**Six-axis arc welding robot arm**

**Who needs it**
- Job shops that weld aluminium and steel frames too long for a small robot. They need one floor-mounted arm that reaches across a 2 m fixture and carries its own welding equipment.

**Goals**
- 8 kg at the tool flange, torch and its bracket included.
- Reach from axis 1 to the wrist centre: 2,006 mm.
- Load moments: 18 N m about axes 4 and 5, 8 N m about axis 6.
- Repeatability: ±0.1 mm.

| Axis | Travel | Speed |
|---|---|---|
| 1 | ±170° | 195°/s |
| 2 | 100° back, 155° forward | 200°/s |
| 3 | 170° up, 82° down from level | 200°/s |
| 4 | ±180° | 420°/s |
| 5 | ±140° | 420°/s |
| 6 | ±360° | 620°/s |

**Constraints**
- At most 320 kg with welding equipment.
- Holds its pose when power fails.
- Needs no re-zeroing after days switched off.
- Axes 1 to 3 must stop mechanically if control fails.
- Works among spatter, grinding dust and splashed cooling water.

**Must fit**
- Floor plate: four M16 anchors on a 320 mm square.
- Tool face: ISO 9409-1-40-4-M6.
- Our servo cabinet: 200 V, 5 kW, with one size 24 B power plug and one shell 28 signal plug.
- Our welding set: 350 A water-cooled push-pull torch, and a 5.4 kg four-roll wire feeder that rides on the arm.

**Volume and maker**
- 600 a year.
- The maker is a foundry with a machine shop. It can't heat treat light-alloy castings. Its only machine for pieces near a metre long can't finish precise round seats.

## Design

**What the brief asks of each joint**

The worst static case is the arm stretched level. With estimated masses, the moment about J2 is (45 kg × 0.38 m + 48 × 0.85 + 21 × 1.6 + 8 × 2.0) × 9.81 = 1,055 N m. For J1 the stretched inertia is about 170 kg m², so at 195°/s (3.4 rad/s) it carries ½ × 170 × 3.4² = 980 J. One arc minute of lost motion at J1 is 0.58 mm at 2,006 mm, so the three large joints need reducers with very little play.

**1. Link lengths and the raised forearm**

J2 lies 185 mm ahead of J1. The lower arm is 760 mm, and J5 lies 1,050 mm ahead of J3 and 150 mm above it: 185 + 760 + √(150² + 1,050²) = 2,006 mm. With no offset, the cap behind the J4 motor would run into the J3 motor, which lies across the elbow.

**2. The elbow motor rides on the elbow**

A parallel link would keep the J3 motor at the shoulder. But J3 needs 252° against the lower arm, and a parallelogram folds flat within 180°. So J3's motor and reducer, 14.4 kg, sit at the elbow and cost J2 14.4 × 9.81 × 0.76 = 107 N m. A spring balancer would relieve J2, but it would have to follow 255° of swing. J2 holds the arm without one.

**3. Drives**

| Joint | Motor × ratio × efficiency | Continuous | Static load |
|---|---|---|---|
| J1 | 7.2 N m × 110.25 × 0.8 | 635 N m | none |
| J2 | 9.5 × 145.6 × 0.85 | 1,176 | 1,055 |
| J3 | 4.8 × 121 × 0.85 | 494 | about 310 |
| J4 | 0.95 × 70 × 0.7 | 47 | about 20 |
| J5 | 0.48 × 80 × 0.75 | 29 | about 20 |
| J6 | 0.48 × 50 × 0.7, held to the reducer's limit | 16 | 8 |

- J1 to J3 use cycloidal reducers, whose own main bearings carry the links. J4 to J6 use strain-wave units with crossed roller bearings.
- J2 runs nearest its motor's 5,000 rpm: 33.3 × 145.6 = 4,850 rpm.
- Eighteen M10 hold the lower arm to J2. At 45 kN each and a friction of 0.15 they carry 0.15 × 45 × (12 × 0.062 + 6 × 0.043) = 6.8 kN m, against a peak of 3.06.
- With the arm over a corner of the foot, that peak alone puts 3,060 / (0.32 × √2) = 6.8 kN on one floor anchor.
- Every axis motor has a spring-applied brake.

**4. Cables go up through J1**

An outside loop would have to follow 340° in the spatter. So the J1 reducer is hollow, and a fixed steel tube of 52 mm bore guards the cables from its grease. The motor therefore stands beside the axis, with a 28-tooth pinion on an 84-tooth centre gear. The harness twists over 590 mm, between a tie bar in the base and a gland on the turret.

It then runs up the lower arm in a covered trough. It is clamped at the arm's foot and again at the elbow, so 774 mm of conduit share J3's bending. The wrist leads pass through J4's 23 mm tube.

**5. No axis motor's cable crosses the wrist**

A J6 motor in the wrist body would need a cable that bends ±140° with J5. Both wrist motors lie in the forearm instead, each with a toothed belt under a side cover. J6's belt turns a shaft on the J5 axis, and a bevel pair passes the motion on. J5 therefore turns J6 slightly, which the controller corrects.

**6. Iron to the elbow, aluminium beyond**

- The base is cast iron; turret and lower arm are ductile iron. An aluminium lower arm in the same outline would bend about 2.4 times as much (70 against 170 GPa). Between its hubs it is a cored box with 12 mm side walls.
- Elbow, forearm and wrist body are A356, since iron would weigh 2.6 times as much where J2 feels it most.
- These castings stay as cast. Screws that carry cone, fork and wrist bear on washers and get only class 8.8 torque.

**7. Torch lines outside the arm**

The bevel gears fill the wrist, so the 23 mm pack of hoses and leads can't go through it. It hangs from a boom on the feeder and swings free for 960 mm to the torch. This is the design's main compromise. Torch and feeder stand on insulators, with bushed screws.

**8. Stops**

J1 has a finger of S355, 24 by 25 mm, that bends against a pin. It yields near 345 × 25 × 24² / 4 / 46 mm = 27 kN. Finger and pin meet 22 mm apart on a 156 mm radius, 8.1° short of half a turn, so at 171.9°. J2 and J3 have padded M20 studs in the lower arm, against steel pins.

**Making it at 600 a year**

- Large bodies, wrist and cable hood: sand cast with cores, drafted about 1.5°, with 3 mm of stock on most faces. The lower arm's two reducer seats must be ground by an outside firm, as the maker's only long machine can't finish them.
- Elbow cap: gravity die cast.
- Side covers, 1,200 a year: pressed in one draw from 1.5 mm sheet.
- Other covers, plates, sheet brackets and gaskets: laser cut, and bent where needed. The torch bracket is milled from a block.
- Tubes, shafts and flanges: turned from C45, the J4 hub from a drop forging.
- Gears: hobbed and case hardened. Shafts under lip seals: hardened and ground.
- Bought: motors, reducers, bearings, belts, bevel gears, seals, connectors and the welding set.

**Assembly and service**

1. Fit the cable tube to the base. Join the J1 reducer and turret, and lower them over the tube.
2. Fit the J1 motor, then the J2 reducer and motor, then the lower arm.
3. Build the elbow with J3 and J4 and bolt it on; add J4 hub and cone.
4. Build the wrist into the fork, bolt the fork to the cone, and tension the belts by sliding the motor plates.
5. Lay the harness, close the covers, fit feeder and torch, and zero each axis with a gauge block in its paired slots.

A lithium cell keeps the encoders' turn counts. It is changed through a hatch in the connector plate with control power on. Gear rooms have fill and drain plugs.

**Check against the brief**

- Payload and load moments: the drives hold them at rest, J2 with only 11 % in hand when stretched. The tilting loads on the reducers' bearings are to be tested.
- Reach: met, 2,006 mm.
- Speeds: within the motors' speed limits on every axis. Lifting the stretched arm at J2's full speed takes 1,055 × 3.49 / 0.85 = 4.3 kW from a 2 kW motor, whose back EMF is then 186 of the 200 V. So its torque curve must be checked and the lift tested; if it falls short, J2 needs a stronger motor.
- Repeatability: to be tested. J1's spur stage alone has 0.2 mm of play at 84 mm radius; through 36.75:1 that is 0.13 mm at the wrist centre. The reducers' play adds to it, so the total must be worked out, and spur gears or reducers with less play fitted if it is too much.
- Travel, axes 1, 3 and 4: met by the arm, though J3's upper stop touches only 0.4° past its travel. The conduit over J3 bends on about 60 mm, with little margin for its wires, whose flexing life must be proven before release.
- Travel, axis 2: met by the joint, but missed over a level floor. At 155° forward the elbow's axis would lie 760 × cos 25° − 520 = 169 mm below the foot, so the full swing needs a plinth.
- Travel, axis 5: met with J6 near 90°. Missed with J6 at 0, where the torch's hoses reach the forearm near −100° and its head near −110°; so the controller must keep J5 within 90° toward the torch's side unless J6 is near 90°, and hold J6 there while J5 is beyond. Is the full swing with J6 turned aside enough for your seams?
- Travel, axis 6: met by the drive. Near the ends of J4 and J6 the torch pack bends and twists more than its lines should, so it is a wear part. The controller therefore needs a joint limit for J4 and J6, not in the model yet, that keeps the hoses and the 350 A lead within what they can bear; with the torch fitted, axes 4 and 6 then miss part of their travel. A trial of the pack must set the limit's angles before release. Will the travel that is left do for you? If not, the pack needs another route.
- Mass: met, an estimated 283 kg against 320.
- Supply: 200 V met. The motors' ratings add up to 5.1 kW, so the draw in a real cycle is to be tested.
- Pose without power: every axis has a brake. J2's must hold 1,055 / 145.6 = 7.2 N m, to be tested. Turn counts: met by the cell.
- Mechanical stops: J1's finger should absorb about 1,300 J, to be tested. That covers the arm's 980 J, but not a motor still pushing with 3 × 635 = 1,905 N m: the finger must be stronger, or the drive shown to trip first. Missed on J2 and J3 at full speed, where the studs would deform. Before release both need stops that hold the loaded arm at full speed, proven by test, and that touch only past the brief's travel. All are replaced after a hit. The model still has the studs on J2 and J3.
- Dust and water: seals and gaskets are in place, to be tested.
- Spatter: open. The torch's hoses hang bare for 960 mm from the boom to the torch's head, and run bare beside the head. Both stretches need heat-proof sleeves, which the model lacks.
- Floor (four 18 mm holes on a 320 mm square), tool face (four M6 on a 40 mm circle), plugs (24 B and shell 28) and the welding set's mountings (four M6 each): met.

design.py (build123d, millimetres) builds the pieces and their assembly, and ends with product, the parts list, where each made piece names the folder of its shop programs. Its other words: bodies: what moves as one, the first standing still; joins: how the copies of a body hold; joints: a tree, each at 0 in the pose drawn; after: joints that move first; couples: gears, screws, belts and cables; cables: drawn only; order: each copy with the way it comes from, and how far; show: about six seconds of the product at work; stands: false if it is held, hung or bolted down; mounted: what a wall, door or bench holds; yearly: how many are made in a year; spec: the ratings, loads, sizes and flows of such a product; drives: what moves each axis; tools: tool points with their payload; unit: two parts of one bought reducer or screw; harnesses: wires and cables with their ends, holds and runs, cut to length. Part 1 of 5:

FILE: design.py
"""Six-axis arc welding robot, 8 kg at 2,006 mm, with wire feeder and push-pull torch.

Each link is built in its own frame: x forward, y along the pitch axes, z up.
An outline is a list of circles (x, y, r) that a string is laid round anticlockwise; a negative r is a hollow corner.
A turned profile is a list of (diameter, place along the axis).
"""

import math
from collections import namedtuple
from functools import cache

from build123d import *


# ---------------------------------------------------------------- axes and pose
J2_X, J2_Z = 185, 520
ARM_LENGTH, ELBOW_OFFSET, J5_X, FLANGE_X = 760, 150, 1050, 112
POSE = {"J1": 10, "J2": 10, "J3": 20, "J4": 16, "J5": 70, "J6": 0}  # from arm upright, forearm level, wrist straight
TRAVEL = {"J1": (-170, 170), "J2": (-100, 155), "J3": (-170, 82), "J4": (-180, 180), "J5": (-140, 140), "J6": (-360, 360)}  # each against the link before
TORCH_ASIDE = 90  # with J6 turned so far, the torch passes beside the forearm through all of J5

# ---------------------------------------------------------------- shop standards
X, Y, Z = Vector(1, 0, 0), Vector(0, 1, 0), Vector(0, 0, 1)
DRAFT, STOCK, LEAD, DRILL_POINT = 1.5, 3, 0.5, 0.3
PLAY, WIDE_PLAY, PRESS = 0.04, 0.12, 0.015  # on the diameter: of a turned or bored pilot, of a milled one, and the interference of a bearing seat
PITCH = {3: 0.5, 4: 0.7, 5: 0.8, 6: 1, 8: 1.25, 10: 1.5, 12: 1.75, 20: 2.5}
CLEAR = {3: 3.4, 4: 4.5, 5: 5.5, 6: 6.6, 8: 9, 10: 11, 12: 13.5, 16: 18}
HEAD = {3: 5.5, 4: 7, 5: 8.5, 6: 10, 8: 13, 10: 16, 12: 18}
KEY_AF = {3: 2.5, 4: 3, 5: 4, 6: 5, 8: 6, 10: 8, 12: 10}
WASHER = {4: (4.3, 9, 0.8), 5: (5.3, 10, 1), 6: (6.4, 18, 1.6), 8: (8.4, 16, 1.6)}  # ISO 7089, but for M6 the large one of ISO 7093
MIDDLE = [(0, 0)]

# Machined features: `way` points out of the metal, `spots` are the mouths.
Flat = namedtuple("Flat", "way corners height")
Pocket = namedtuple("Pocket", "way corners depth r")
Slot = namedtuple("Slot", "way spots d depth")  # between the centres of its two round ends
Rebate = namedtuple("Rebate", "way spots circles depth")  # an outline round a bore, one cutter wide
Bore = namedtuple("Bore", "way spots d depth cored fit lead", defaults=(0, False, True))  # a fit is H7, as a rule with a lead-in
Drill = namedtuple("Drill", "way spots d depth")
Ream = namedtuple("Ream", "way spots d depth pointed", defaults=(False,))  # pointed: reamed down to the drill's point
Tap = namedtuple("Tap", "way spots d depth through fine", defaults=(False, 0))  # fine: the pitch, if it isn't the coarse one


def polar(r, angle, centre=(0, 0)):
    return centre[0] + r * math.cos(math.radians(angle)), centre[1] + r * math.sin(math.radians(angle))


def ring(pcd, count, start=0, centre=(0, 0)):
    return [polar(pcd / 2, start + 360 * k / count, centre) for k in range(count)]


def on_posts(pcd, inner=0):
    """Three groups of screws over the posts of a cycloidal carrier: four in the outer row, and two in the inner if there is one."""
    rows = [(pcd, step) for step in OUTER_ROW] + [(inner, step) for step in INNER_ROW if inner]
    return [polar(d / 2, post + step) for post in POST_ANGLES for d, step in rows]


def grid(first, second):
    return [(a, b) for a in first for b in second]


def oblong(x0, y0, x1, y1, r):
    return [(x1 - r, y0 + r, r), (x1 - r, y1 - r, r), (x0 + r, y1 - r, r), (x0 + r, y0 + r, r)]


def grown(circles, by):
    return [(x, y, r + by) for x, y, r in circles]


def at_x(x, spots=MIDDLE):
    return [Vector(x, y, z) for y, z in spots]


def at_y(y, spots=MIDDLE):
    return [Vector(x, y, z) for x, z in spots]


def at_z(z, spots=MIDDLE):
    return [Vector(x, y, z) for x, y in spots]


# ---------------------------------------------------------------- dowels, zero slots, grease ports and gaskets
Dowel = namedtuple("Dowel", "d length spot")  # a diamond pin, half in each piece: it clocks them without fighting their pilot
ZERO_WIDTH, ZERO_DEPTH = 8, 4
PORT_M, PORT_PITCH, PORT_PLUG = 10, 1, 8  # DIN 906
GASKET_T, GASKET_GAP = 1, 0.8  # free and squeezed


def dowel_hole(way, spots, dowel, tight=False, pointed=False):
    return Ream(way, spots, dowel.d - 2 * PRESS * tight, dowel.length / 2 + (0 if tight else 1), pointed)


def zero_slot(way, spot, out, length=8):
    """A notch in a rim. Each axis has one on both of its links; at its zero a gauge block enters the pair."""
    across = way.cross(out) * ZERO_WIDTH / 2
    return Pocket(way, [Vector(spot) - out * ZERO_DEPTH - across, Vector(spot) + out * 6 + across], length, 3.2)


def grease_port(way, spots, depth):
    return Drill(way, spots, PORT_M - PORT_PITCH, depth), Tap(way, spots, PORT_M, PORT_PLUG + 3, fine=PORT_PITCH)


# ---------------------------------------------------------------- bought drives
Motor = namedtuple("Motor", "square stator brake encoder flange pilot pilot_h pcd bolt shaft reach key")
J1_MOTOR = Motor(130, 92, 36, 22, 12, 110, 6, 145, 8, 22, 50, 6)
J2_MOTOR = J1_MOTOR._replace(stator=108)
J2_EYE = at_x(-J2_MOTOR.square / 2, [(24, 100)])  # the thread for its lifting eye, shut by a screw
J3_MOTOR = Motor(100, 80, 32, 20, 10, 80, 3, 115, 8, 19, 40, 6)
J4_MOTOR = Motor(60, 60, 30, 20, 7, 50, 3, 70, 5, 14, 30, 5)
WRIST_MOTOR = Motor(40, 56, 24, 16, 5, 30, 2.5, 46, 3, 8, 14, 0)  # a flat in place of a key
BELT_RISE = {1: 8, -1: 0}  # by side: J5's belt, on the left, runs outside its reducer's input bearing
J5_MOTOR = WRIST_MOTOR._replace(reach=WRIST_MOTOR.reach + BELT_RISE[1])
KEY_RISE, SHAFT_FLAT, SOCKET_RISE = 2.5, 0.5, 3
SHOULDER_RISE, INPUT_GAP = 3, 2  # a shaft's shoulder stands out of its motor's spigot, and an input gear's hub off the carrier

# z runs from the output face toward the input; sunk: the side (-1 output, 1 input) from which the case screws are counterbored;
# face_seal: the bore of the O-ring in the output face, inside all holes; cup: the bore of a circular spline, 2.54 x the unit's size or a little more;
# pilot: bore, outside and width of the bearing in the output flange; a case without a flange is open at its input end, and tapped there
Reducer = namedtuple("Reducer", "out body flange start f0 f1 end case_holes case_m sunk out_holes out_m out_depth bore dowel face_seal cup pilot", defaults=(0, 0, None))
POST_ANGLES, OUTER_ROW, INNER_ROW, DOWEL_ANGLE = (100, 220, 340), (-28.5, -9.5, 9.5, 28.5), (14, -14), 280
J1_RV = Reducer(180, 200, 250, 14, 15, 48, 73, ring(226, 14), 10, -1, on_posts(140), 10, 19, 72, Dowel(10, 20, polar(82, DOWEL_ANGLE)), 104)
J2_RV = Reducer(160, 186, 222, 6, 17, 41, 80, ring(204, 16), 8, 0, on_posts(124, 86), 10, 20, 28, Dowel(10, 20, polar(68, DOWEL_ANGLE)), 60)
J3_RV = Reducer(128, 151, 183, 5, 19, 39, 70, ring(167, 12, 15), 8, 0, on_posts(98, 66), 8, 18, 30, Dowel(8, 16, polar(57, DOWEL_ANGLE)), 46)
J4_SW = Reducer(100, 120, 142, 4, 4, 13, 56, ring(131, 8, 22.5), 5, 0, ring(80, 8, 22.5), 6, 11, 31, Dowel(6, 12, (40, 0)), 35, 84, (35, 44, 5))
J5_SW = Reducer(56, 70, 0, 4, 4, 30, 30, ring(64, 8, 22.5), 3, 0, ring(24, 8, 22.5), 4, 10, 0, Dowel(5, 10, (-22, 0)), cup=51, pilot=(8, 16, 5))
J6_SW = Reducer(46, 60, 86, 4, 4, 14, 42, ring(73, 6), 4, -1, ring(36, 2, -15) + ring(36, 2, 15), 4, 10, 0, Dowel(5, 10, (0, 18)), cup=43.4)
CASE_THREAD, J4_INPUT_BEARING, J5_INPUT_BEARING = 7, (40, 50, 6), (10, 19, 5)
# An input and a pilot bearing carry the wave generators of J4 and J5; each lies between two shoulders, and takes the thrust one way
ABUTMENT, END_PLAY = 2.5, 0.2  # a shoulder's step on the diameter, and the play of the pair
INPUT_COVER, J4_INPUT_BOSS = 1.5, 58
J4_INPUT_Z = J4_SW.end - INPUT_COVER - END_PLAY - J4_INPUT_BEARING[2]
NEEDLES = 40  # in a cycloidal case
CORD, GROOVE_DEPTH, GROOVE_WIDTH, GROOVE_LAND = 2, 1.56, 2.8, 5  # of the O-rings: squeezed 22 %
INPUT_SCREW, INPUT_WEB, SHAFT_THREAD = 6, 19, 14  # a screw in the motor shaft's end draws the input gear against its shoulder
RATIO = {"J1": 36.75, "J2": 145.6, "J3": 121, "J4": 50, "J5": 80, "J6": 50}

Gear = namedtuple("Gear", "module teeth width backlash")
CENTRE_GEAR, J1_PINION = Gear(2, 84, 18, 0.1), Gear(2, 28, 19, 0.1)
J4_GEAR, J4_PINION = Gear(1, 56, 12, 0.08), Gear(1, 40, 12, 0.08)
J1_CENTRES = CENTRE_GEAR.module * (CENTRE_GEAR.teeth + J1_PINION.teeth) / 2
J4_CENTRES = J4_GEAR.module * (J4_GEAR.teeth + J4_PINION.teeth) / 2
MITRE, MITRE_BACK, MITRE_HUB, MITRE_SCREW = Gear(1, 24, 5, 0.2), 26, 18, 20
BELT_PITCH, BELT_WIDTH, BELT_BACK, PULLEY_TEETH, PULLEY_WIDTH, PULLEY_Y = 5, 9, 1.7, 20, 11.5, 53.5  # HTD 5M
PULLEY_D = PULLEY_TEETH * BELT_PITCH / math.pi - 1.14

# ---------------------------------------------------------------- cable holds
TIE_T, TIE_R, TIE_FOOT, TIE_WIDTH, TIE_NECK, TIE_HOLES, TIE_SPAN = 4, 8, 40, 30, 20, 32, (-9, 9)
TIE_SHORT, TIE_LONG, TIE_ROOT, TIE_HEAD = 32, 130, 14, (28, 5)
CLAMP_LENGTH, CLAMP_HALF, CLAMP_T, CLAMP_SPAN = 64, 22, 15, 50
CONDUIT_D, CLAMP_BORE = 34, 33  # rubber tape round the bundle fills the conduit at a clamp, which so grips without necking it
Gland = namedtuple("Gland", "m stud flats high throat bore")  # bore: its seal, closed on the rubber tape that is wound round the bundle
SMALL_GLAND, LARGE_GLAND, GLAND_PITCH = Gland(25, 7, 29, 26, 21, 16), Gland(50, 10, 55, 40, 44, 29), 1.5

# ---------------------------------------------------------------- hard stops, past the travel of J1 to J3, both ways
# J1 stops on a soft steel finger that bends, J2 and J3 on padded studs. They back up the controller's limits, and are changed after a hit.
BUFFER, BUFFER_M, BUFFER_STUD = (30, 24), 20, 24
Pin = namedtuple("Pin", "d length tip")  # tip: how far it reaches along y
STOP_PIN, ELBOW_PIN = Pin(20, 60, -139), Pin(16, 70, -137)


def pin_seat(pin, face, spots):
    return Ream(-Y, at_y(face, spots), pin.d - 2 * PRESS, pin.tip + pin.length - face)


# ---------------------------------------------------------------- base
FOOT, FOOT_T, ANCHORS = 370, 28, grid((-160, 160), (-160, 160))  # anchor pattern
FOOT_DOWELS = grid((-120, 120), (-168, 168))  # pilot holes, reamed on site
LIFTING_EYES = grid((-165, 165), (-128, 128))  # for M10 eye bolts
BASE_TOP, BASE_DECK, J1_FACE, TUBE_FLOOR = 188, 150, 176, 160
BASE_CONE = [(0, 10), (314, 10), (252, BASE_TOP + STOCK), (0, BASE_TOP + STOCK)]
BASE_ROOM = [(0, -30), (290, -30), (224, BASE_DECK - 2), (0, BASE_DECK - 2)]
BOX_X, BOX_HALF, BOX_MOUTH = -205, 98, oblong(-76, 42, 76, 164, 6)  # the raw mouth passes the battery board with 4 to spare
J1_STOP_R, TUBE_RING = 156, 64
J1_STOP, J1_STOP_RISE, J1_STOP_BOSS = [(-J1_STOP_R, 0)], 14, 22  # the pin stands in a boss under the box's roof
J1_STOP_FOOT = BASE_TOP + J1_STOP_RISE - STOP_PIN.length
J1_DRAIN = at_y(-126, [(0, 168)])
RATING_PLATE, RATING_AT, RATING_Y, RATING_SCREWS = oblong(-20, -26, 20, 26, 3), (-178, 114), 4 - BOX_HALF, ring(40, 2, 90)
PLATE_T, PLATE_OUTLINE, PLATE_SCREWS = 6, oblong(-91, 30, 91, 176, 6), grid((-83, 83), (42, 103, 164))
POWER_SOCKET, POWER_CUT, POWER_SCREWS = (-50, 102), (35, 112), grid((-16, 16), (-65, 65))  # heavy-duty housing size 24 B
SIGNAL_SOCKET, SIGNAL_CUT, SIGNAL_SCREWS = (46, 72), 42.5, grid((-19.85, 19.85), (-19.85, 19.85))  # MIL-DTL-5015 shell size 28
BOARD_SIZE, BOARD_T, BOARD_AT, BOARD_HOLES, BOARD_RISE = (98, 50), 1.6, (23, 132), grid((-44, 44), (-20, 20)), 12
BOARD_CELL, BOARD_PEGS = (0, 6), [(23.2, 12), (-23.2, 0)]  # the cell's holder hangs under the board, behind a hatch in the plate
HATCH_AT = (BOARD_AT[0] + BOARD_CELL[0], BOARD_AT[1] + BOARD_CELL[1])
HATCH, HATCH_MOUTH, HATCH_SCREWS = oblong(-48, -19, 48, 19, 4), oblong(-34, -13, 34, 13, 4), ring(82, 2)
BOARD_PLUGS, BOARD_INLET = grid((-28, -7, 14), (-9, -18)), (26, 19)
ENCODER_CORES = ["+5V", "GND", "VBAT", "GND", "SD{}+", "SD{}-", "SCREEN"]
INLET_NETS = ["+5V", "GND", *[f"SD{n}{pole}" for n in range(1, 7) for pole in "+-"], "SCREEN", "SCREEN"]
TIE_BAR_Z, EARTH_STUD, BASE_EARTH = 70, [(0, 53)], [(-82, -38)]  # the studs stand on bare metal, masked for painting
BASE_COVER, BASE_COVER_Z, BASE_COVER_SCREWS = 306, 8, ring(293, 6)
BASE_CUTS = [
    Flat(-Z, at_z(0, [(BOX_X - 10, -FOOT / 2 - 2), (FOOT / 2 + 2, FOOT / 2 + 2)]), STOCK),
    Drill(-Z, at_z(0, FOOT_DOWELS), 8, FOOT_T),
    Bore(-Z, at_z(0), BASE_COVER + 2, BASE_COVER_Z, 272),
    Tap(-Z, at_z(BASE_COVER_Z, BASE_COVER_SCREWS), 5, 10),
    Bore(-Z, at_z(BASE_DECK - 2, J1_RV.out_holes), 19, 2),
    Bore(-Z, at_z(BASE_DECK - 2, BASE_EARTH), 19, 2),
    Tap(-Z, at_z(BASE_DECK, BASE_EARTH), 5, 10),
    Flat(Z, at_z(BASE_TOP, [(BOX_X - 10, -130), (130, 130)]), STOCK),
    Bore(Z, at_z(BASE_TOP), J1_RV.out, BASE_TOP - J1_FACE, J1_RV.out - 8, True),
    Bore(Z, at_z(J1_FACE + STOCK), J1_RV.out - 20, STOCK, 60),
    Bore(Z, at_z(J1_FACE), 92, J1_FACE - TUBE_FLOOR, 60, True),
    Bore(Z, at_z(TUBE_FLOOR), TUBE_RING + 2.3 * CORD, GROOVE_DEPTH, 60),
    Bore(Z, at_z(FOOT_T + 1, ANCHORS), 34, 3),
    Drill(-Z, at_z(0, ANCHORS), CLEAR[16], FOOT_T),
    Bore(Z, at_z(FOOT_T + 1, LIFTING_EYES), 26, 3),
    Tap(-Z, at_z(0, LIFTING_EYES), 10, FOOT_T, True),
    dowel_hole(Z, at_z(J1_FACE, [J1_RV.dowel.spot]), J1_RV.dowel),
    zero_slot(Z, (0, -J1_RV.flange / 2, BASE_TOP), -Y),
    Drill(Z, at_z(J1_FACE, J1_RV.out_holes), CLEAR[10], J1_FACE - BASE_DECK),
    Tap(Z, at_z(TUBE_FLOOR, J1_TUBE_SCREWS := ring(77, 4, 45)), 4, 8),
    Ream(Z, at_z(BASE_TOP, J1_STOP), STOP_PIN.d - 2 * PRESS, BASE_TOP - J1_STOP_FOOT + 2),
    Bore(-Y, [J1_DRAIN[0] - Y * 6], 16, 6),
    *grease_port(-Y, J1_DRAIN, 82),
    Pocket(-Y, at_y(-BOX_HALF, [(RATING_AT[0] - 23, RATING_AT[1] - 29), (RATING_AT[0] + 23, RATING_AT[1] + 29)]), BOX_HALF + RATING_Y, 6.5),
    Tap(-Y, at_y(RATING_Y, [(RATING_AT[0] + x, RATING_AT[1] + z) for x, z in RATING_SCREWS]), 3, 7),
    Flat(-X, at_x(BOX_X, [(-BOX_HALF - 2, -4), (BOX_HALF + 2, BASE_TOP + 4)]), 6),
    Tap(-X, at_x(BOX_X, PLATE_SCREWS), 5, 12),
]

# ---------------------------------------------------------------- turret
SKIRT_Z, SKIRT_D, DISH_Z, DISH_T, DECK_Z = J1_FACE + J1_RV.f1, 250, 258, 30, 318
GEAR_Z, GEAR_ROOF, J1_BEARING_Z, J1_SEAL_Z = 266, 103, 288, 301
DISH = [(195, -98, 20), (188, 30, 27), (0, 0, 150)]
DECK = [(170, -40, 20), (170, 10, 30), (0, 104, 50), (-30, 0, 76)]
BROW, BROW_TOP, BROW_X = [(203, -52, 15), (193, 30, 25), (170, 30, 20), (170, -52, 15)], 336, 215
J1_AXIS, J2_AXIS = (0, J1_CENTRES), (J2_X, J2_Z)
CHEEK = [(198, 284, 14), (J2_X, J2_Z, 106), (40, 400, 50), (4, 284, 14)]
CHEEK_OUT, CHEEK_MID, CHEEK_IN = -100, -72, -44
WINDOW = oblong(42, 320, 130, 384, 26)
PEDESTAL, PEDESTAL_Y = [(200, 280, 11), (202, 332, 12), (160, 370, 12), (146, 280, 11)], -112
J2_FACE, J2_SEAT = -143, 18
J2_BOSS_Y = J2_FACE + J2_RV.f1
J2_BOSS = [(0, J2_BOSS_Y - STOCK), (232, J2_BOSS_Y - STOCK), (234, -58), (196, -38), (0, -34)]
J2_FRONT_STOP, J2_REAR_STOP, STOP_BOSS = [(182, 334)], [(26, 380)], 20
# The dog's foot is sunk in the dish. Its finger bends at 27 to 37 kN, and has taken 1,300 J before it could pass the pin.
DOG_X, DOG_Z, DOG_T, DOG_HALF, DOG_FOOT, DOG_SPAN = J1_STOP_R, DISH_Z + 20, 25, 44, 22, (-30, 30)
DOG_FINGER, DOG_ROOT, DOG_DROP = 24, 8, DOG_Z - BASE_TOP - 2
DOG_SIDE = [(DOG_FINGER / 2 - 1, 1 - DOG_DROP, 1), (DOG_FINGER / 2 + DOG_ROOT, -DOG_FOOT - DOG_ROOT, -DOG_ROOT), (DOG_HALF - 1, 1 - DOG_FOOT, 1), (DOG_HALF - 1, 1, 1)]  # with stock on its seat
NAME_PLATE, NAME_SCREWS = oblong(-38, 274, 32, 326, 3), [(-28, 298), (20, 298)]
WINDOW_TIE = (85, 334)
DISH_PAD, DISH_PAD_Y, DISH_SCREW = oblong(118, 260, 152, 286, 4), -132, [(135, 273)]  # a seat for the user's cable strap
# The hood shuts the way down J1. The harness twists freely in its wide bore, under the gland that holds it
HOOD_PILOT, HOOD_SPIGOT, HOOD_BORE, HOOD_D, HOOD_FOOT, HOOD_TOP, HOOD_SCREWS = 70, 8, 58, 76, 10, 88, ring(100, 2)
HOOD_FLANGE = [circle for spot in HOOD_SCREWS for circle in ((*spot, 9), (0, 0, 40))]
HOOD_MOUTH, HOOD_THREAD, HOOD_THROAT = HOOD_BORE + 4, LARGE_GLAND.stud + 2, LARGE_GLAND.m - GLAND_PITCH
HOOD_ROOM = [(0, -40), (HOOD_BORE - 3, -40), (HOOD_BORE, -STOCK), (HOOD_BORE, HOOD_TOP - 32), (43, HOOD_TOP - 16), (43, HOOD_TOP + STOCK), (40, HOOD_TOP + 30), (0, HOOD_TOP + 30)]
HOOD_CUTS = [Drill(-Z, at_z(0, HOOD_SCREWS), CLEAR[6], HOOD_FOOT)]
J1_PLUGS, J2_FILL, J2_DRAIN = [(-74, 12), (62, 26)], [(J2_X, -16)], [(J2_X - 82, J2_Z)]
J1_MOTOR_SCREWS, J2_MOTOR_SCREWS = ring(J1_MOTOR.pcd, 4, 45, J1_AXIS), ring(J2_MOTOR.pcd, 4, 45, J2_AXIS)
J2_CASE_SCREWS = [(J2_X + x, J2_Z + z) for x, z in J2_RV.case_holes]
TURRET_FIXTURE = Drill(-Z, at_z(DISH_Z, [polar(134, 170), polar(134, 250), (130, 50)]), 8, DECK_Z - DISH_Z)  # for the screws that hold it on the mill
TURRET_CUTS = [
    Flat(-Z, at_z(SKIRT_Z, [(-128, -128), (128, 128)]), STOCK),
    Bore(-Z, at_z(SKIRT_Z), J1_RV.body, 27, 180, True),
    Bore(-Z, at_z(J1_BEARING_Z - 1), 90, 11, 66, True),  # the bearing's standing ring slides in
    Bore(-Z, at_z(J1_BEARING_Z + 10), 83, 2, 66),
    Bore(-Z, at_z(J1_SEAL_Z - 1), 75, 9, 66, True),
    Bore(-Z, at_z(J1_SEAL_Z + 8), HOOD_PILOT, 13, 66, True, lead=False),
    Pocket(-Z, at_z(DISH_Z, [(DOG_X - DOG_T / 2 - 6.5, -DOG_HALF - 0.4), (DOG_X + DOG_T / 2 + 6.5, DOG_HALF + 0.4)]), DOG_Z - DISH_Z, 6.5),
    Tap(-Z, at_z(SKIRT_Z, J1_RV.case_holes), 10, 21),
    Tap(-Z, at_z(DOG_Z, grid((DOG_X,), DOG_SPAN)), 12, 22),
    zero_slot(-Z, (0, -J1_RV.flange / 2, SKIRT_Z), -Y),
    Pocket(Z, at_z(DECK_Z + STOCK, [(-80, -18), (80, J1_CENTRES + 80)]), STOCK, 11),
    Bore(Z, at_z(DECK_Z, [J1_AXIS]), J1_MOTOR.pilot, 7, 64, True),
    Bore(Z, at_z(DECK_Z, J1_PLUGS), 16, 3),
    Bore(Z, at_z(J2_Z + 70, J2_FILL), 16, 4),
    Tap(Z, at_z(DECK_Z, J1_MOTOR_SCREWS), 8, 15),
    Tap(Z, at_z(DECK_Z - 3, J1_PLUGS), 8, 28, True),
    Tap(Z, at_z(J2_Z + 66, J2_FILL), 8, 13, True),
    Tap(Z, at_z(DECK_Z, HOOD_SCREWS), 6, 12),
    Flat(-Y, at_y(J2_BOSS_Y, [(J2_X - 120, J2_Z - 120), (J2_X + 120, J2_Z + 120)]), STOCK),
    Bore(-Y, at_y(J2_BOSS_Y, [J2_AXIS]), J2_RV.body, 41, J2_RV.body - 8, True),
    Bore(-Y, at_y(J2_BOSS_Y + 41 - STOCK, [J2_AXIS]), J2_RV.body - 20, STOCK, 88),
    Pocket(-Y, at_y(CHEEK_OUT - 4, [(WINDOW_TIE[0] - 20, 292), (WINDOW_TIE[0] + 20, 334)]), 5, 5.5),
    Tap(-Y, at_y(J2_BOSS_Y, J2_CASE_SCREWS), 8, 19),
    Tap(-Y, at_y(CHEEK_OUT + 1, [(WINDOW_TIE[0] + x, WINDOW_TIE[1] - TIE_HOLES) for x in TIE_SPAN]), 5, 10),
    Bore(-Y, at_y(DISH_PAD_Y - 2, DISH_SCREW), 20, 2),
    Tap(-Y, at_y(DISH_PAD_Y, DISH_SCREW), 8, 12),
    pin_seat(STOP_PIN, PEDESTAL_Y, J2_FRONT_STOP + J2_REAR_STOP),
    zero_slot(-Y, (J2_X + 116, J2_BOSS_Y, J2_Z), X),
    Flat(Y, at_y(J2_SEAT, [(J2_X - 74, J2_Z - 72), (J2_X + 74, J2_Z + 72)]), STOCK),
    Bore(Y, at_y(J2_SEAT, [J2_AXIS]), J2_MOTOR.pilot, 7, 46, True),
    Bore(Y, at_y(J2_SEAT - 7, [J2_AXIS]), 55, 11, 46, True),
    Bore(Y, at_y(-34, J2_DRAIN), 16, 6),
    Tap(Y, at_y(J2_SEAT, J2_MOTOR_SCREWS), 8, 15),
    Tap(Y, at_y(-40, J2_DRAIN), 8, 21, True),
    Pocket(X, at_x(BROW_X + STOCK, [(-41, DISH_Z - 12), (60, BROW_TOP + 12)]), STOCK, 11),
    Tap(X, at_x(BROW_X, NAME_SCREWS), 4, 9),
]
# Shafts under lip seals are hardened and ground, and have the lead-in of DIN 3760
J1_TUBE_D, J1_TUBE_END = 60, DECK_Z - HOOD_SPIGOT + 2 - TUBE_FLOOR
J1_TUBE = [(52, -1.4), (TUBE_RING - 1, -1.4), (TUBE_RING - 1, 0), (92 - PLAY, 0), (92 - PLAY, 4), (J1_TUBE_D, 4), (J1_TUBE_D, J1_TUBE_END - 6), (J1_TUBE_D - 4, J1_TUBE_END), (52, J1_TUBE_END)]
CENTRE_BLANK = [(72, 0), (172, 0), (172, 18), (77, 18), (77, 22), (72, 22)]
CENTRE_SCREWS, GREASE_WAYS = ring(90, 6), Drill(Z, at_z(18, ring(134, 6, 30)), 8, 18)
CENTRE_CUTS = [Drill(Z, at_z(18, CENTRE_SCREWS), CLEAR[5], 18), Bore(Z, at_z(18, CENTRE_SCREWS), 10, 6)]
J1_PINION_BLANK = [(22, 0), (60, 0), (60, 19), (42, 19), (42, 41), (22, 41)]
SetScrew = namedtuple("SetScrew", "m length z")
J1_PINION_SET, J4_PINION_SET, J4_GEAR_SET = SetScrew(6, 8, 31), SetScrew(4, 5, 18), SetScrew(4, 5, 20)

# ---------------------------------------------------------------- lower arm
ARM_BACK, ARM_PARTING, ARM_RIM, ARM_FACE, ARM_WALL, ARM_FLOOR = -142, -155, -176, -225, 12, -158
J2_HUB_R, J3_HUB_R = 90, 92
J3_ON_ARM = (0, ARM_LENGTH)
ARM_OUTLINE = [(0, 0, J2_HUB_R), (260, 196, -204), (2040, 440, -2000), (128, 618, -80), (0, ARM_LENGTH, J3_HUB_R), (94, 600, 200), (94, 170, 200)]
ARM_RAMP = [(ARM_RIM + 40, -160, 40), (-60, -160, 40), (-60, 930, 40), (ARM_RIM + 40, 930, 40), (ARM_RIM - 60, 738, -60), (ARM_FACE + 96, 590, 100), (ARM_FACE + 76, 126, 80), (ARM_RIM - 40, 4, -40)]
# Behind the ridge at the parting the walls lean in as a second facet, up to a back that swells between the hubs
ARM_FACET, ARM_SPINE = 28, -120
ARM_SWELL = [(-190, -120, 10), (ARM_BACK - 10, -120, 10), (ARM_BACK + 100, 204, -100), (ARM_SPINE - 200, 320, 200), (ARM_SPINE - 200, 490, 200), (ARM_BACK + 100, 606, -100), (ARM_BACK - 10, 880, 10), (-190, 880, 10)]
J3_FACE, HUB_RECESS = -125, 3
J2_HUB_FLOOR, J3_HUB_FLOOR = -166, -158
COVER_T = 2
ARM_COVER = [(50, 166, 6), (2040, 440, -2002), (37, 588, 6), (-97, 584, 6), (-97, 156, 6)]
ARM_COVER_SCREWS = [(-94, 580), (33, 568), (-94, 370), (30, 368), (-94, 162), (48, 172)]
# The conduit is clamped only at the arm's foot, so its whole length shares the bending of J3; a slide plate keeps it off the cover
ARM_CLAMP, SLIDE_PLATE, SLIDE_T, SLIDE_SCREWS = (-6, 184), oblong(-80, 420, 20, 592, 10), 4, ring(CLAMP_SPAN, 2, 0, (-18, 528))
INSERT_D = 6
SLIDE_CUTS = [Drill(Z, at_z(SLIDE_T, SLIDE_SCREWS), INSERT_D, SLIDE_T)]
ARM_CLAMP_SCREWS = ring(CLAMP_SPAN, 2, 0, ARM_CLAMP)
ARM_CLAMP_Y = ARM_FACE + 2 * CLAMP_HALF
# Between the hubs the arm is a cored box; the harness lies in the trough over its deck
ARM_DECK, ARM_DECK_Y, ARM_SKIN = oblong(-140, 74, 110, 696, 10), ARM_CLAMP_Y - STOCK, 8
ARM_HOLLOW, ARM_PRINTS, ARM_PRINT_D, ARM_GATE = oblong(-140, 94, 110, 674, 10), grid((-32,), (250, 400, 574)), 32, (-106, 380)
BUFFER_SEAT, ARM_BUFFERS = ARM_BACK - 2, [(30, 628), (41, 182), (-74, 660), (-75, 198)]  # the front stops of J3 and J2, then their rear stops
ARM_EARTH = [(-72, 228)]
ARM_SPARES = at_x(-103, grid((-214,), (392, 458)))  # two screws in the rear wall, for the user's cable clips
J2_OUTLET, J3_OUTLET = at_y(J2_HUB_FLOOR), at_y(J3_HUB_FLOOR, [J3_ON_ARM])  # old grease leaves on the reducers' far side
*J3_OUT_SCREWS, J3_OUT_DOWEL = [(x, ARM_LENGTH + z) for x, z in (*J3_RV.out_holes, J3_RV.dowel.spot)]
ARM_FIXTURE = Drill(Y, at_y(ARM_SPINE, grid((-66, 2), (325, 440, 485))), 8, ARM_SPINE - ARM_DECK_Y)  # drain the box, and hold it on the mill
ARM_SEATS = [Bore(Y, at_y(J3_FACE + HUB_RECESS, [J3_ON_ARM]), J3_RV.out, HUB_RECESS, 0, True), Bore(Y, at_y(J2_FACE + HUB_RECESS), J2_RV.out, HUB_RECESS, 0, True)]
ARM_CUTS = [
    Flat(-Y, at_y(ARM_FACE, [(-112, 60), (84, 670)]), 4),
    Bore(-Y, at_y(ARM_RIM, J2_RV.out_holes), 17, J2_HUB_FLOOR - ARM_RIM),
    Bore(-Y, at_y(J3_HUB_FLOOR - STOCK, J3_OUT_SCREWS), 15, STOCK),
    Pocket(-Y, at_y(ARM_DECK_Y, [(ARM_CLAMP[0] + side * 39, ARM_CLAMP[1] + side * 16) for side in (-1, 1)]), STOCK, 7),
    Drill(-Y, at_y(J2_HUB_FLOOR, J2_RV.out_holes), CLEAR[10], 29),
    Drill(-Y, at_y(J3_HUB_FLOOR, J3_OUT_SCREWS), CLEAR[8], 39),
    Tap(-Y, at_y(ARM_FACE, ARM_COVER_SCREWS), 5, 12),
    Tap(-Y, at_y(ARM_CLAMP_Y, ARM_CLAMP_SCREWS), 5, 12),
    Bore(-Y, at_y(ARM_DECK_Y, ARM_EARTH), 22, STOCK),
    Tap(-Y, at_y(ARM_CLAMP_Y, ARM_EARTH), 5, 12),
    Pocket(-Y, at_y(ARM_FACE, [(ARM_SPARES[0].X - 25, ARM_SPARES[0].Z - 16), (ARM_SPARES[1].X, ARM_SPARES[1].Z + 16)]), 19, 10.5),
    Tap(-X, ARM_SPARES, 5, 12, True),
    Bore(-Y, [J2_OUTLET[0] - Y * STOCK], 18, STOCK),
    Bore(-Y, [J3_OUTLET[0] - Y * STOCK], 18, STOCK),
    *grease_port(-Y, J2_OUTLET, J2_FACE - J2_HUB_FLOOR),
    *grease_port(-Y, J3_OUTLET, J3_FACE - J3_HUB_FLOOR),
    Flat(Y, at_y(J3_FACE + HUB_RECESS, [(-96, ARM_LENGTH - 96), (96, ARM_LENGTH + 96)]), STOCK),
    Flat(Y, at_y(J2_FACE + HUB_RECESS, [(-96, -96), (96, 96)]), STOCK),
    *ARM_SEATS,
    Bore(Y, at_y(BUFFER_SEAT + 4, ARM_BUFFERS), 36, 4),
    Pocket(Y, at_y(ARM_BACK, [(ARM_GATE[0] - 26, ARM_GATE[1] - 40), (ARM_GATE[0] + 0.5, ARM_GATE[1] + 40)]), 25, 11),
    Tap(Y, at_y(BUFFER_SEAT, ARM_BUFFERS), BUFFER_M, BUFFER_STUD + 4),
    dowel_hole(Y, at_y(J2_FACE, [J2_RV.dowel.spot]), J2_RV.dowel, pointed=True),
    dowel_hole(Y, at_y(J3_FACE, [J3_OUT_DOWEL]), J3_RV.dowel, pointed=True),
    zero_slot(Y, (J2_HUB_R - 2, J2_FACE + HUB_RECESS, 0), X),
    zero_slot(Y, (1 - J3_HUB_R, J3_FACE + HUB_RECESS, ARM_LENGTH), -X),
]

# ---------------------------------------------------------------- elbow; its origin lies on J4, over J3
J3_AXIS = (0, -ELBOW_OFFSET)
DRUM = [(*J3_AXIS, 104), (88, -208, 22), (190, -56, 20), (150, -40, 20), (70, -26, -20)]
DRUM_OUT, DRUM_MID, DRUM_IN, J3_SEAT = -116, -58, -48, -28
CASE_REAR, CASE_FRONT, CASE_TOP, CASE_RIGHT, CASE_LEFT, NOSE_X = 60, 215, 118, -92, 76, 296
GEAR_CASE = [(CASE_FRONT - 18, -50, 18), (CASE_FRONT - 26, CASE_TOP - 13, 18), (CASE_REAR + 9, CASE_TOP - 10, 15), (CASE_REAR + 9, -28, 15), (105, -50, 18)]
NOSE = [(0, 150), (150, 152), (194, 176), (194, 246), (180, 254), (180, NOSE_X + STOCK), (0, NOSE_X + STOCK + 3)]
BOX_FACE, BOX_FLOOR, BOX_WALL = -210, -94, 7
CABLE_BOX = [(206, -47, 14), (202, 108, 14), (108, 108, 14), (105, 6, 17), (118, -24, 20), (164, -54, 18)]
BOX_SCREWS = [(108, 108), (202, 108), (205, 10), (190, -52), (100, 15)]
BOX_CLAMP, BOX_CLAMP_ANGLE = (140, -16), 45
BOX_CLAMP_SCREWS = ring(CLAMP_SPAN, 2, BOX_CLAMP_ANGLE + 90, BOX_CLAMP)
BOX_CLAMP_Y = BOX_FACE + 2 * CLAMP_HALF
# The box's corner is a bulkhead. The clamp stands in a slot across it, and squeezes a rubber seal against the slot's outer wall
SEAL_T, SEAL_GAP, SEAL_RISE, SEAL_LENGTH = 5, 4.2, 0.4, CLAMP_LENGTH + 8  # free and squeezed; it stands over the clamp at the slot's floor and at the cover
BULKHEAD, BULKHEAD_WAY, BULKHEAD_SILL = oblong(-60, -100, 14, 48, 12), [(30, -10, 8), (30, 10, 8), (-60, 18, 8), (-60, -18, 8)], BOX_CLAMP_Y - 2
NOSE_EAR, NOSE_EAR_HOLE = oblong(235, -48, 251, -26, 4), at_x(249, [(-100, -37)])  # a thread for the user's cable clip


def about_box_clamp(spots):
    """Spots or circles given along and across the conduit where it enters the cable box."""
    return [(*polar(across, BOX_CLAMP_ANGLE + 90, polar(along, BOX_CLAMP_ANGLE, BOX_CLAMP)), *r) for along, across, *r in spots]


J4_FACE, J4_SEAT, J4_GEAR_X, J4_SEAL = 262, 160, 178, (120, 145, 12)
J4_AXIS = (0, J4_CENTRES)
J4_ROOM = [(0, 175), (150, 175), (164, 222), (112, 230), (112, 252), (138, 252), (138, 340), (0, 341)]
MOTOR_ROOM, MOTOR_MOUTH = oblong(-82, -34, 66, 106, 16), oblong(-70, -30, 58, 100, 16)
CAP, CAP_DEPTH, CAP_WALL, CAP_SCREWS = oblong(-72, -38, 86, 114, 14), 44, 5, grid((-65, 79), (-14, 88))
CAP_DOME, CAP_GLAND, GLAND_M = oblong(-58, -32, 72, 108, 26), [(-20, 12)], SMALL_GLAND.m
J3_FRONT_STOP, J3_REAR_STOP = [(128, -109)], [(76, -51)]  # they hold the forearm off the turret, and the feeder off the lower arm
SENSOR_SOCKET, SENSOR_PITCH = [(-72, 90)], 1  # M12x1, IEC 61076-2-101
J4_PLUG = [(270, 30)]  # lets out what leaks into the ring between the two seals of J4
J4_DRAIN_WAY = Vector(0, *polar(1, 210))
J4_DRAIN = [X * 227 + J4_DRAIN_WAY * 97]
BOX_PAD, BOX_PAD_Y, BOX_PAD_X, BOX_PAD_HOLES = oblong(210, 72, 225, 117, 4), (-156, -128, -100), 222, [(-142, 107), (-113, 82)]  # a seat for the user's fittings
BOX_SPARE = at_z(119, [(146, -134)])  # a spare cable entry
J3_PLUGS, J4_GEAR_PLUG = [(-66, -ELBOW_OFFSET), (0, -ELBOW_OFFSET - 66)], [(200, 0)]
J3_MOTOR_SCREWS, J4_MOTOR_SCREWS = ring(J3_MOTOR.pcd, 4, 45, J3_AXIS), ring(J4_MOTOR.pcd, 4, 45, J4_AXIS)
J3_CASE_SCREWS = [(x, z - ELBOW_OFFSET) for x, z in J3_RV.case_holes]
SHELF_SCREWS, J4_TIE_Y = grid((186,), (-45, -15, 15, 45)), 7
ELBOW_CUTS = [
    Flat(-Y, at_y(BOX_FACE, [(78, -76), (224, 126)]), STOCK),
    Slot(-Y, at_y(BOX_FACE, about_box_clamp(grid((-SEAL_GAP / 2,), (-CLAMP_LENGTH / 2, CLAMP_LENGTH / 2)))), CLAMP_T + SEAL_GAP, 2 * CLAMP_HALF),
    Bore(-Y, at_y(DRUM_OUT, [J3_AXIS]), J3_RV.flange + 2, J3_FACE + J3_RV.f1 - DRUM_OUT, 140),
    Bore(-Y, at_y(J3_FACE + J3_RV.f1, [J3_AXIS]), J3_RV.body, 33, 140, True),
    Bore(-Y, at_y(J3_FACE + J3_RV.f1 + 33 - STOCK, [J3_AXIS]), J3_RV.body - 20, STOCK),
    Bore(-Y, at_y(-90, J4_PLUG), 12, 9),
    Tap(-Y, at_y(J3_FACE + J3_RV.f1, J3_CASE_SCREWS), 8, 28),
    Tap(-Y, at_y(BOX_FACE, BOX_SCREWS), 5, 12),
    Tap(-Y, at_y(BOX_CLAMP_Y, BOX_CLAMP_SCREWS), 5, 12),
    Tap(-Y, at_y(-81, J4_PLUG), 6, 21, True),
    pin_seat(ELBOW_PIN, DRUM_OUT, J3_FRONT_STOP + J3_REAR_STOP),
    zero_slot(-Y, (-102, DRUM_OUT, -ELBOW_OFFSET), -X, 12),
    Bore(Y, at_y(J3_SEAT + STOCK, [J3_AXIS]), 146, STOCK),
    Bore(Y, at_y(J3_SEAT, [J3_AXIS]), 38, 26),
    Bore(Y, at_y(J3_SEAT, [J3_AXIS]), J3_MOTOR.pilot, 4, 38, True),
    Bore(Y, at_y(J3_SEAT - 4, [J3_AXIS]), 47, 10, 38, True),
    Bore(Y, at_y(-34, J3_PLUGS), 16, 6),
    Bore(Y, at_y(98, J4_GEAR_PLUG), 12, 8),
    Tap(Y, at_y(90, J4_GEAR_PLUG), 6, 13, True),
    Tap(Y, at_y(J3_SEAT, J3_MOTOR_SCREWS), 8, 17),
    Tap(Y, at_y(-40, J3_PLUGS), 8, 13, True),
    Flat(X, at_x(NOSE_X, [(-94, -94), (94, 94)]), 5),
    Bore(X, at_x(NOSE_X), J4_SEAL[1], J4_SEAL[2], 138, True),
    Bore(X, at_x(NOSE_X - J4_SEAL[2]), J4_SW.flange + 1, NOSE_X - J4_SEAL[2] - J4_FACE + J4_SW.f1, 112),
    Bore(X, at_x(J4_FACE - J4_SW.f1), J4_SW.body, 24, 112, True),
    Pocket(X, at_x(BOX_PAD_X + STOCK, [(BOX_PAD_Y[0] - 6, 66), (BOX_PAD_Y[2] + 6, 123)]), STOCK, 11),
    Tap(X, at_x(BOX_PAD_X, BOX_PAD_HOLES), 5, 7),
    Bore(X, [NOSE_EAR_HOLE[0] + X * STOCK], 12, STOCK),
    Tap(X, NOSE_EAR_HOLE, 5, 7),
    Bore(X, at_x(CASE_FRONT + 6, SENSOR_SOCKET), 20, 10),
    Drill(X, at_x(CASE_FRONT - 4, SENSOR_SOCKET), 9, 58),
    Tap(X, at_x(CASE_FRONT - 4, SENSOR_SOCKET), 12, 13, fine=SENSOR_PITCH),
    zero_slot(X, (NOSE_X, 0, 90), Z),
    Tap(X, at_x(J4_FACE - J4_SW.f1, J4_SW.case_holes), 5, 12),
    Flat(-X, at_x(CASE_REAR, [(-96, -43), (96, 126)]), 6),
    Pocket(-X, at_x(J4_SEAT - STOCK, [(-35, -23), (51, 83)]), STOCK, 11),
    Bore(-X, at_x(J4_SEAT), 32, 16),
    Bore(-X, at_x(J4_SEAT), 38, 12, 32, True),
    Bore(-X, at_x(J4_SEAT, [J4_AXIS]), J4_MOTOR.pilot, 16, 0, True),
    Tap(-X, at_x(J4_SEAT, J4_MOTOR_SCREWS + grid((J4_TIE_Y + TIE_HOLES,), TIE_SPAN)), 5, 10),
    Tap(-X, at_x(CASE_REAR, [(-y, z) for y, z in CAP_SCREWS]), 4, 12),
    Flat(Z, at_z(CASE_TOP, [(50, -86), (220, 96)]), 7),
    Tap(Z, at_z(CASE_TOP, SHELF_SCREWS), 8, 18),
    Bore(Z, [BOX_SPARE[0] + Z * 6], 32, 6),
    Tap(Z, BOX_SPARE, GLAND_M, 9, True, GLAND_PITCH),
    *grease_port(J4_DRAIN_WAY, J4_DRAIN, 38),
]
CAP_CUTS = [
    Flat(-Z, at_z(0, [(-76, -42), (90, 118)]), 2),
    Drill(-Z, at_z(0, CAP_SCREWS), CLEAR[4], 7),
    Tap(Z, at_z(CAP_DEPTH, CAP_GLAND), GLAND_M, CAP_WALL + 1, True, GLAND_PITCH),
    Bore(Z, at_z(8, CAP_SCREWS), 8, 2),
]
J4_GEAR_BLANK = [(38, 0), (58, 0), (58, 12), (53, 12), (53, 27), (38, 27)]
J4_PINION_BLANK = [(14, 0), (42, 0), (42, 12), (30, 12), (30, 24), (14, 24)]
CONE_X, CONE_FLANGE, FORK_X = 310, 324, 620
J4_TUBE_D, J4_TUBE_END, J4_TUBE_SEAL_X = 28, 116, J4_SEAT + 5
J4_RING_SEAT = J4_TUBE_D + 2.6 * CORD
J4_HUB = [(J4_TUBE_D, 0), (100, 0), (100, -3), (114, -3), (120, 5), (120, 36), (180, 36), (180, 48), (124 - PLAY, 48), (124 - PLAY, 52), (104, 52), (104, 12),
          (J4_RING_SEAT, 12), (J4_RING_SEAT, 12 - GROOVE_DEPTH), (J4_TUBE_D, 12 - GROOVE_DEPTH)]
J4_TUBE = [(23, 0), (58, 0), (58, 4), (J4_TUBE_D - PLAY, 4), (J4_TUBE_D - PLAY, J4_TUBE_END - 4), (25.3, J4_TUBE_END), (23, J4_TUBE_END)]
CONE_SCREWS, J4_TUBE_SCREWS, FORK_SCREWS = ring(160, 6), ring(48, 3), ring(118, 8, 22.5)
CONE_DOWEL, FORK_DOWEL = Dowel(6, 12, (0, -80)), Dowel(6, 12, (0, -58))
J4_HUB_CUTS = [
    Drill(Z, at_z(12, J4_SW.out_holes), CLEAR[6], 12),
    Ream(Z, at_z(12, [J4_SW.dowel.spot]), J4_SW.dowel.d - 2 * PRESS, 12),
    Tap(Z, at_z(12, J4_TUBE_SCREWS), 4, 12, True),
    Tap(Z, at_z(48, CONE_SCREWS), 8, 12, True),
    dowel_hole(Z, at_z(48, [CONE_DOWEL.spot]), CONE_DOWEL, True),
    zero_slot(Z, (0, 90, 48), Y, 12.5),
]

# ---------------------------------------------------------------- forearm; it shares the elbow's origin
CONE_OUTSIDE = [(0, CONE_X - 11), (184, CONE_X - 2), (185, CONE_FLANGE + 2), (146, CONE_FLANGE + 4), (136, CONE_FLANGE + 10), (131, FORK_X + 2), (0, FORK_X + 9)]
CONE_ROOM = [(0, CONE_X - 42), (118, CONE_X - 40), (118, CONE_FLANGE), (121, CONE_FLANGE + 20), (117, FORK_X - 40), (94, FORK_X - 20), (94, FORK_X + 40), (0, FORK_X + 42)]
CONE_D, CONE_PILOT, FORK_PILOT, PILOT_DEPTH = 180, 124, 100, 10
CONE_CUTS = [
    Drill(-X, at_x(CONE_X, CONE_SCREWS), CLEAR[8], 18),
    dowel_hole(-X, at_x(CONE_X, [CONE_DOWEL.spot]), CONE_DOWEL),
    Tap(X, at_x(FORK_X, FORK_SCREWS), 5, 17),
    dowel_hole(X, at_x(FORK_X, [FORK_DOWEL.spot]), FORK_DOWEL, True),
]
FORK_HALF, FORK_R, FORK_GAP, FORK_FLANGE, CHEEK_CORE = 50, 48, 33, 630, 59
J5_AXIS = (J5_X, 0)
FORK_NECK = [(0, FORK_X - 10), (106, FORK_X - 8), (108, FORK_X - STOCK - 1), (131, FORK_X - STOCK), (131, 640), (94, 692), (0, 700)]
FORK_BEAM = [(J5_X, 0, FORK_R), (660, 32, 15), (660, -32, 15)]
FORK_SWELL = [(0, 650), (84, 660), (112, 692), (164, 728), (168, 1110), (0, 1110)]
# Top and bottom are closed up to the wrist's drum, and dished where its nose folds back: behind J5, the floor over the axis, the section's half height
THROAT, DISH_HALF = 52, 45.5
FORK_DISH = [(6, 48.5, 8), (22, 31, 24), (37, 13, 37), (52, 4.5, 44), (67, 4, 46), (82, 11, 54), (97, 23, 52), (112, 37, 30), (127, 46, 12), (142, 50, 6)]
FORK_RIM = {side: 55 + rise for side, rise in BELT_RISE.items()}  # the covers' seats; motor plates and bearing caps lie sunk under them
BELT_ROOM = [(724, -31), (J5_X, 31)]
FORK_ROOM = oblong(706, -35, 922, 35, 14)

MOTOR_X = {1: J5_X - 275, -1: J5_X - 175}  # by side: J5 on the left, J6 on the right
HAND_HOLES = {1: oblong(826, -26, 912, 26, 12), -1: oblong(734, -26, 826, 26, 12)}
MOTOR_PLATE, MOTOR_PLATE_T, MOTOR_SLOTS, BELT_TAKE_UP = (86, 52), 3, ring(64, 2), 8
MOTOR_PLATE_SCREWS = [(x + 2.5, z) for x, z in MOTOR_SLOTS]  # the motor slides in until the belt lifts over its pulley's flange
SIDE_ROWS, TIP_R = (-39, 39), 42
DISH_SCREWS = grid((981,), SIDE_ROWS)
SIDE_SCREWS = grid((733, 830), SIDE_ROWS) + DISH_SCREWS + [(J5_X + TIP_R, 0)]
TIP_ROOM = [(0, 0, TIP_R), (37, -8.4, 4.2), (TIP_R, 0, -5.5), (37, 8.4, 4.2)]  # about J5, round the boss of the tip screw
# A cover is a flat flange of sheet with a narrower middle pressed up over the belt
SIDE_COVER, SIDE_CROWN = [(J5_X, 0, 46.5), (728, 34, 12), (728, -34, 12)], [(J5_X, 0, 32.5), (752, 10, 22), (752, -10, 22)]
SIDE_T, SIDE_RISE, SIDE_SLOPE, SIDE_BEND = 1.5, 12, 38, 6
J5_FACE, SUPPORT_BEARING, RETAINER_SCREWS, RETAINER_T = 24, (50, 65, 7), ring(74, 4, 45), 1.5
SUPPORT_FLOAT = 0.5  # each way, so that the reducer's bearing alone places the wrist
SNAP_RING_D, SNAP_RING_T, SNAP_RING_IN = 67.8, 0.85, 1.3  # ISO 464 locating ring of the support bearing, and its distance from the face
FORK_CLIP = [(J5_X - 30, 49)]  # a thread for the user's cable clip
# The housing caps the J5 reducer, carries its input bearing and holds it to the cheek; a notch passes the cover's tip screw
HOUSING_RECESS, HOUSING_T, HOUSING_SCREWS = J5_FACE + J5_SW.end - FORK_HALF, 8, ring(76, 8, 22.5)
HOUSING_SEAT, HOUSING_SHOULDER = J5_INPUT_BEARING[1], HOUSING_RECESS + J5_INPUT_BEARING[2] + END_PLAY
J5_HOUSING = [(J5_SW.body, 0), (82, 0), (82, HOUSING_T), (26, HOUSING_T), (26, 10.7), (16, 10.7), (16, HOUSING_SHOULDER), (HOUSING_SEAT, HOUSING_SHOULDER), (HOUSING_SEAT, HOUSING_RECESS), (J5_SW.body, HOUSING_RECESS)]
J5_HOUSING_CUTS = [
    Drill(Z, at_z(HOUSING_T, HOUSING_SCREWS + J5_SW.case_holes), CLEAR[3], HOUSING_T),
    Pocket(Z, at_z(HOUSING_T, [(32, -10), (48, 10)]), HOUSING_T + 0.3, 3.2),
]
SCALLOP, SCALLOP_OUT, SCALLOP_ACROSS = 14.5, max(y for y, z in FORK_SCREWS), min(abs(y) for y, z in FORK_SCREWS)
SCALLOPS = [[(FORK_FLANGE, side * SCALLOP_ACROSS - SCALLOP / 2), (684, side * SCALLOP_ACROSS + SCALLOP / 2)] for side in (-1, 1)]
FORK_CUTS = [
    *[cut for side, rim in FORK_RIM.items() for cut in (
        Pocket(side * Y, at_y(side * (rim + STOCK), [(686, -56), (J5_X + 54, 56)]), STOCK, 11),
        Pocket(side * Y, at_y(side * rim, BELT_ROOM), rim - FORK_HALF, 11),
        Bore(side * Y, at_y(side * rim, [J5_AXIS]), J5_SW.body + 2, rim - FORK_HALF, CHEEK_CORE - 2),
        Rebate(side * Y, at_y(side * rim, [J5_AXIS]), TIP_ROOM, rim - FORK_HALF),
        *[Pocket(side * Y, at_y(side * (SCALLOP_OUT + 10), corners), 15.5, 2.2) for corners in SCALLOPS],
        Tap(side * Y, at_y(side * rim, SIDE_SCREWS), 4, 9),
        Drill(side * Y, at_y(side * rim, DISH_SCREWS), 4 - PITCH[4], rim - DISH_HALF + 3),
        Tap(side * Y, at_y(side * FORK_HALF, [(MOTOR_X[side] + x, z) for x, z in MOTOR_PLATE_SCREWS]), 4, 10, True),
    )],
    Tap(-Y, at_y(-FORK_HALF, [(J5_X + x, z) for x, z in RETAINER_SCREWS]), 3, 8),
    Bore(Y, at_y(FORK_HALF, [J5_AXIS]), J5_SW.body, FORK_HALF - FORK_GAP + 2, CHEEK_CORE - 2, True),
    Bore(Y, at_y(1 - FORK_GAP, [J5_AXIS]), SUPPORT_BEARING[1], FORK_HALF - FORK_GAP + 2, CHEEK_CORE - 2, True, lead=False),  # in line with the reducer, in the same set-up
    Bore(-Y, at_y(-FORK_HALF, [J5_AXIS]), SNAP_RING_D + 0.7, SNAP_RING_IN + SNAP_RING_T + 2 * SUPPORT_FLOAT, CHEEK_CORE - 2),
    Tap(Y, at_y(FORK_HALF, [(J5_X + x, z) for x, z in HOUSING_SCREWS]), 3, 9),
    *[Pocket(side * Z, at_z(side * (SCALLOP_OUT + 10), corners), 15.5, 2.2) for side in (-1, 1) for corners in SCALLOPS],
    zero_slot(Z, (J5_X, -FORK_GAP - 4, FORK_R), Y, 5),
    Tap(Z, at_z(FORK_R, FORK_CLIP), 4, 5),
    Drill(-X, at_x(FORK_X, FORK_SCREWS), CLEAR[5], FORK_FLANGE - FORK_X),
    dowel_hole(-X, at_x(FORK_X, [FORK_DOWEL.spot]), FORK_DOWEL),
    Tap(-X, at_x(FORK_X - 5, grid((J4_TIE_Y + TIE_HOLES,), TIE_SPAN)), 5, 10),
]

# ---------------------------------------------------------------- wrist; x runs along J6
WRIST_HALF, WRIST_R, J6_FACE, WRIST_BORE, WRIST_WEB = 31, 45, 100, 34, 18
WRIST_END = J6_FACE - J6_SW.f1
WRIST_NOSE = [(0, 20), (58, 22), (60, 47), (86, 64), (86, WRIST_END + 2), (0, WRIST_END + 4)]
TRUNNION_SCREWS, SHAFT_BEARING = ring(41, 4, 45), (8, 16, 5)
WRIST_CLIP = [(68, 0)]  # a thread for the user's cable clip
WRIST_PORTS = [(side * Z, at_z(side * WRIST_R)) for side in (1, -1)]  # grease in and out for the mitre gears
WRIST_CUTS = [
    *[Pocket(side * Y, at_y(side * (WRIST_HALF + 2), [(-56, -56), (49, 56)]), 2, 11) for side in (-1, 1)],
    Bore(-Y, at_y(-WRIST_HALF), WRIST_BORE, WRIST_HALF + WRIST_WEB, 0, True),
    Tap(-Y, at_y(-WRIST_HALF, TRUNNION_SCREWS), 3, 11),
    Bore(Y, at_y(WRIST_HALF), J5_SW.body + 2, WRIST_HALF - J5_FACE - HUB_RECESS),
    Bore(Y, at_y(J5_FACE + HUB_RECESS), J5_SW.out, HUB_RECESS, 0, True),
    Drill(Y, at_y(J5_FACE, J5_SW.out_holes), CLEAR[4], J5_FACE - WRIST_WEB),
    dowel_hole(Y, at_y(J5_FACE, [J5_SW.dowel.spot]), J5_SW.dowel),
    Flat(X, at_x(WRIST_END, [(-46, -46), (46, 46)]), 4),
    Bore(X, at_x(WRIST_END), J6_SW.body, 29, 30, True),
    Tap(X, at_x(WRIST_END, J6_SW.case_holes), 4, 12),
    zero_slot(-Y, (0, -WRIST_HALF, WRIST_R - 1), Z, 10),
    zero_slot(X, (WRIST_END, 0, -J6_SW.flange / 2), -Z),
    Tap(Z, at_z(J6_SW.flange / 2, WRIST_CLIP), 4, 6),
    *[cut for way, spots in WRIST_PORTS for cut in grease_port(way, spots, WRIST_R - 14)],
]
SHAFT_SEAT, JOURNAL, SHAFT_JOURNAL = SHAFT_BEARING[1], SUPPORT_BEARING[0] + PRESS, SHAFT_BEARING[0] + PRESS / 3  # only the inner rings are tight
SUPPORT_Z, DUST_LIP = FORK_HALF - WRIST_HALF - SUPPORT_BEARING[2] - SUPPORT_FLOAT, SUPPORT_BEARING[1] - 1
TRUNNION = [(SHAFT_SEAT, -5), (WRIST_BORE - PLAY, -5), (WRIST_BORE - PLAY, 0), (54, 0), (54, 7), (DUST_LIP, 7), (DUST_LIP, SUPPORT_Z - 1), (54, SUPPORT_Z - 1), (54, SUPPORT_Z),
            (JOURNAL, SUPPORT_Z), (JOURNAL, 19), (SHAFT_SEAT, 19), (SHAFT_SEAT, 14), (13, 14), (13, 0), (SHAFT_SEAT, 0)]
TRUNNION_CUTS = [Drill(Z, at_z(19, TRUNNION_SCREWS), CLEAR[3], 19), Bore(Z, at_z(19, TRUNNION_SCREWS), 6, 3.5)]
J6_SHAFT = [(0, 11), (SHAFT_JOURNAL, 11), (SHAFT_JOURNAL, 50), (10.5, 50), (10.5, PULLEY_Y), (8, PULLEY_Y), (8, 64), (0, 64)]
J6_SHAFT_CUTS = [Pocket(X, at_x(4, [(-7, z0), (7, z1)]), SHAFT_FLAT, 2.2) for z0, z1 in ((7, 24), (55, 68))]
# ISO 9409-1-40-4-M6
TOOL_FLANGE = [(0, 0), (J6_SW.out, 0), (J6_SW.out, -3), (58, -3), (58, 6), (50, 6), (50, 12), (25, 12), (25, 4), (0, 4)]
TOOL_SCREWS, TOOL_DOWEL = ring(40, 4, 45), [(0, 20)]
FLANGE_SEAT, FLANGE_DOWEL = 7.5, [(0, -J6_SW.dowel.spot[1])]
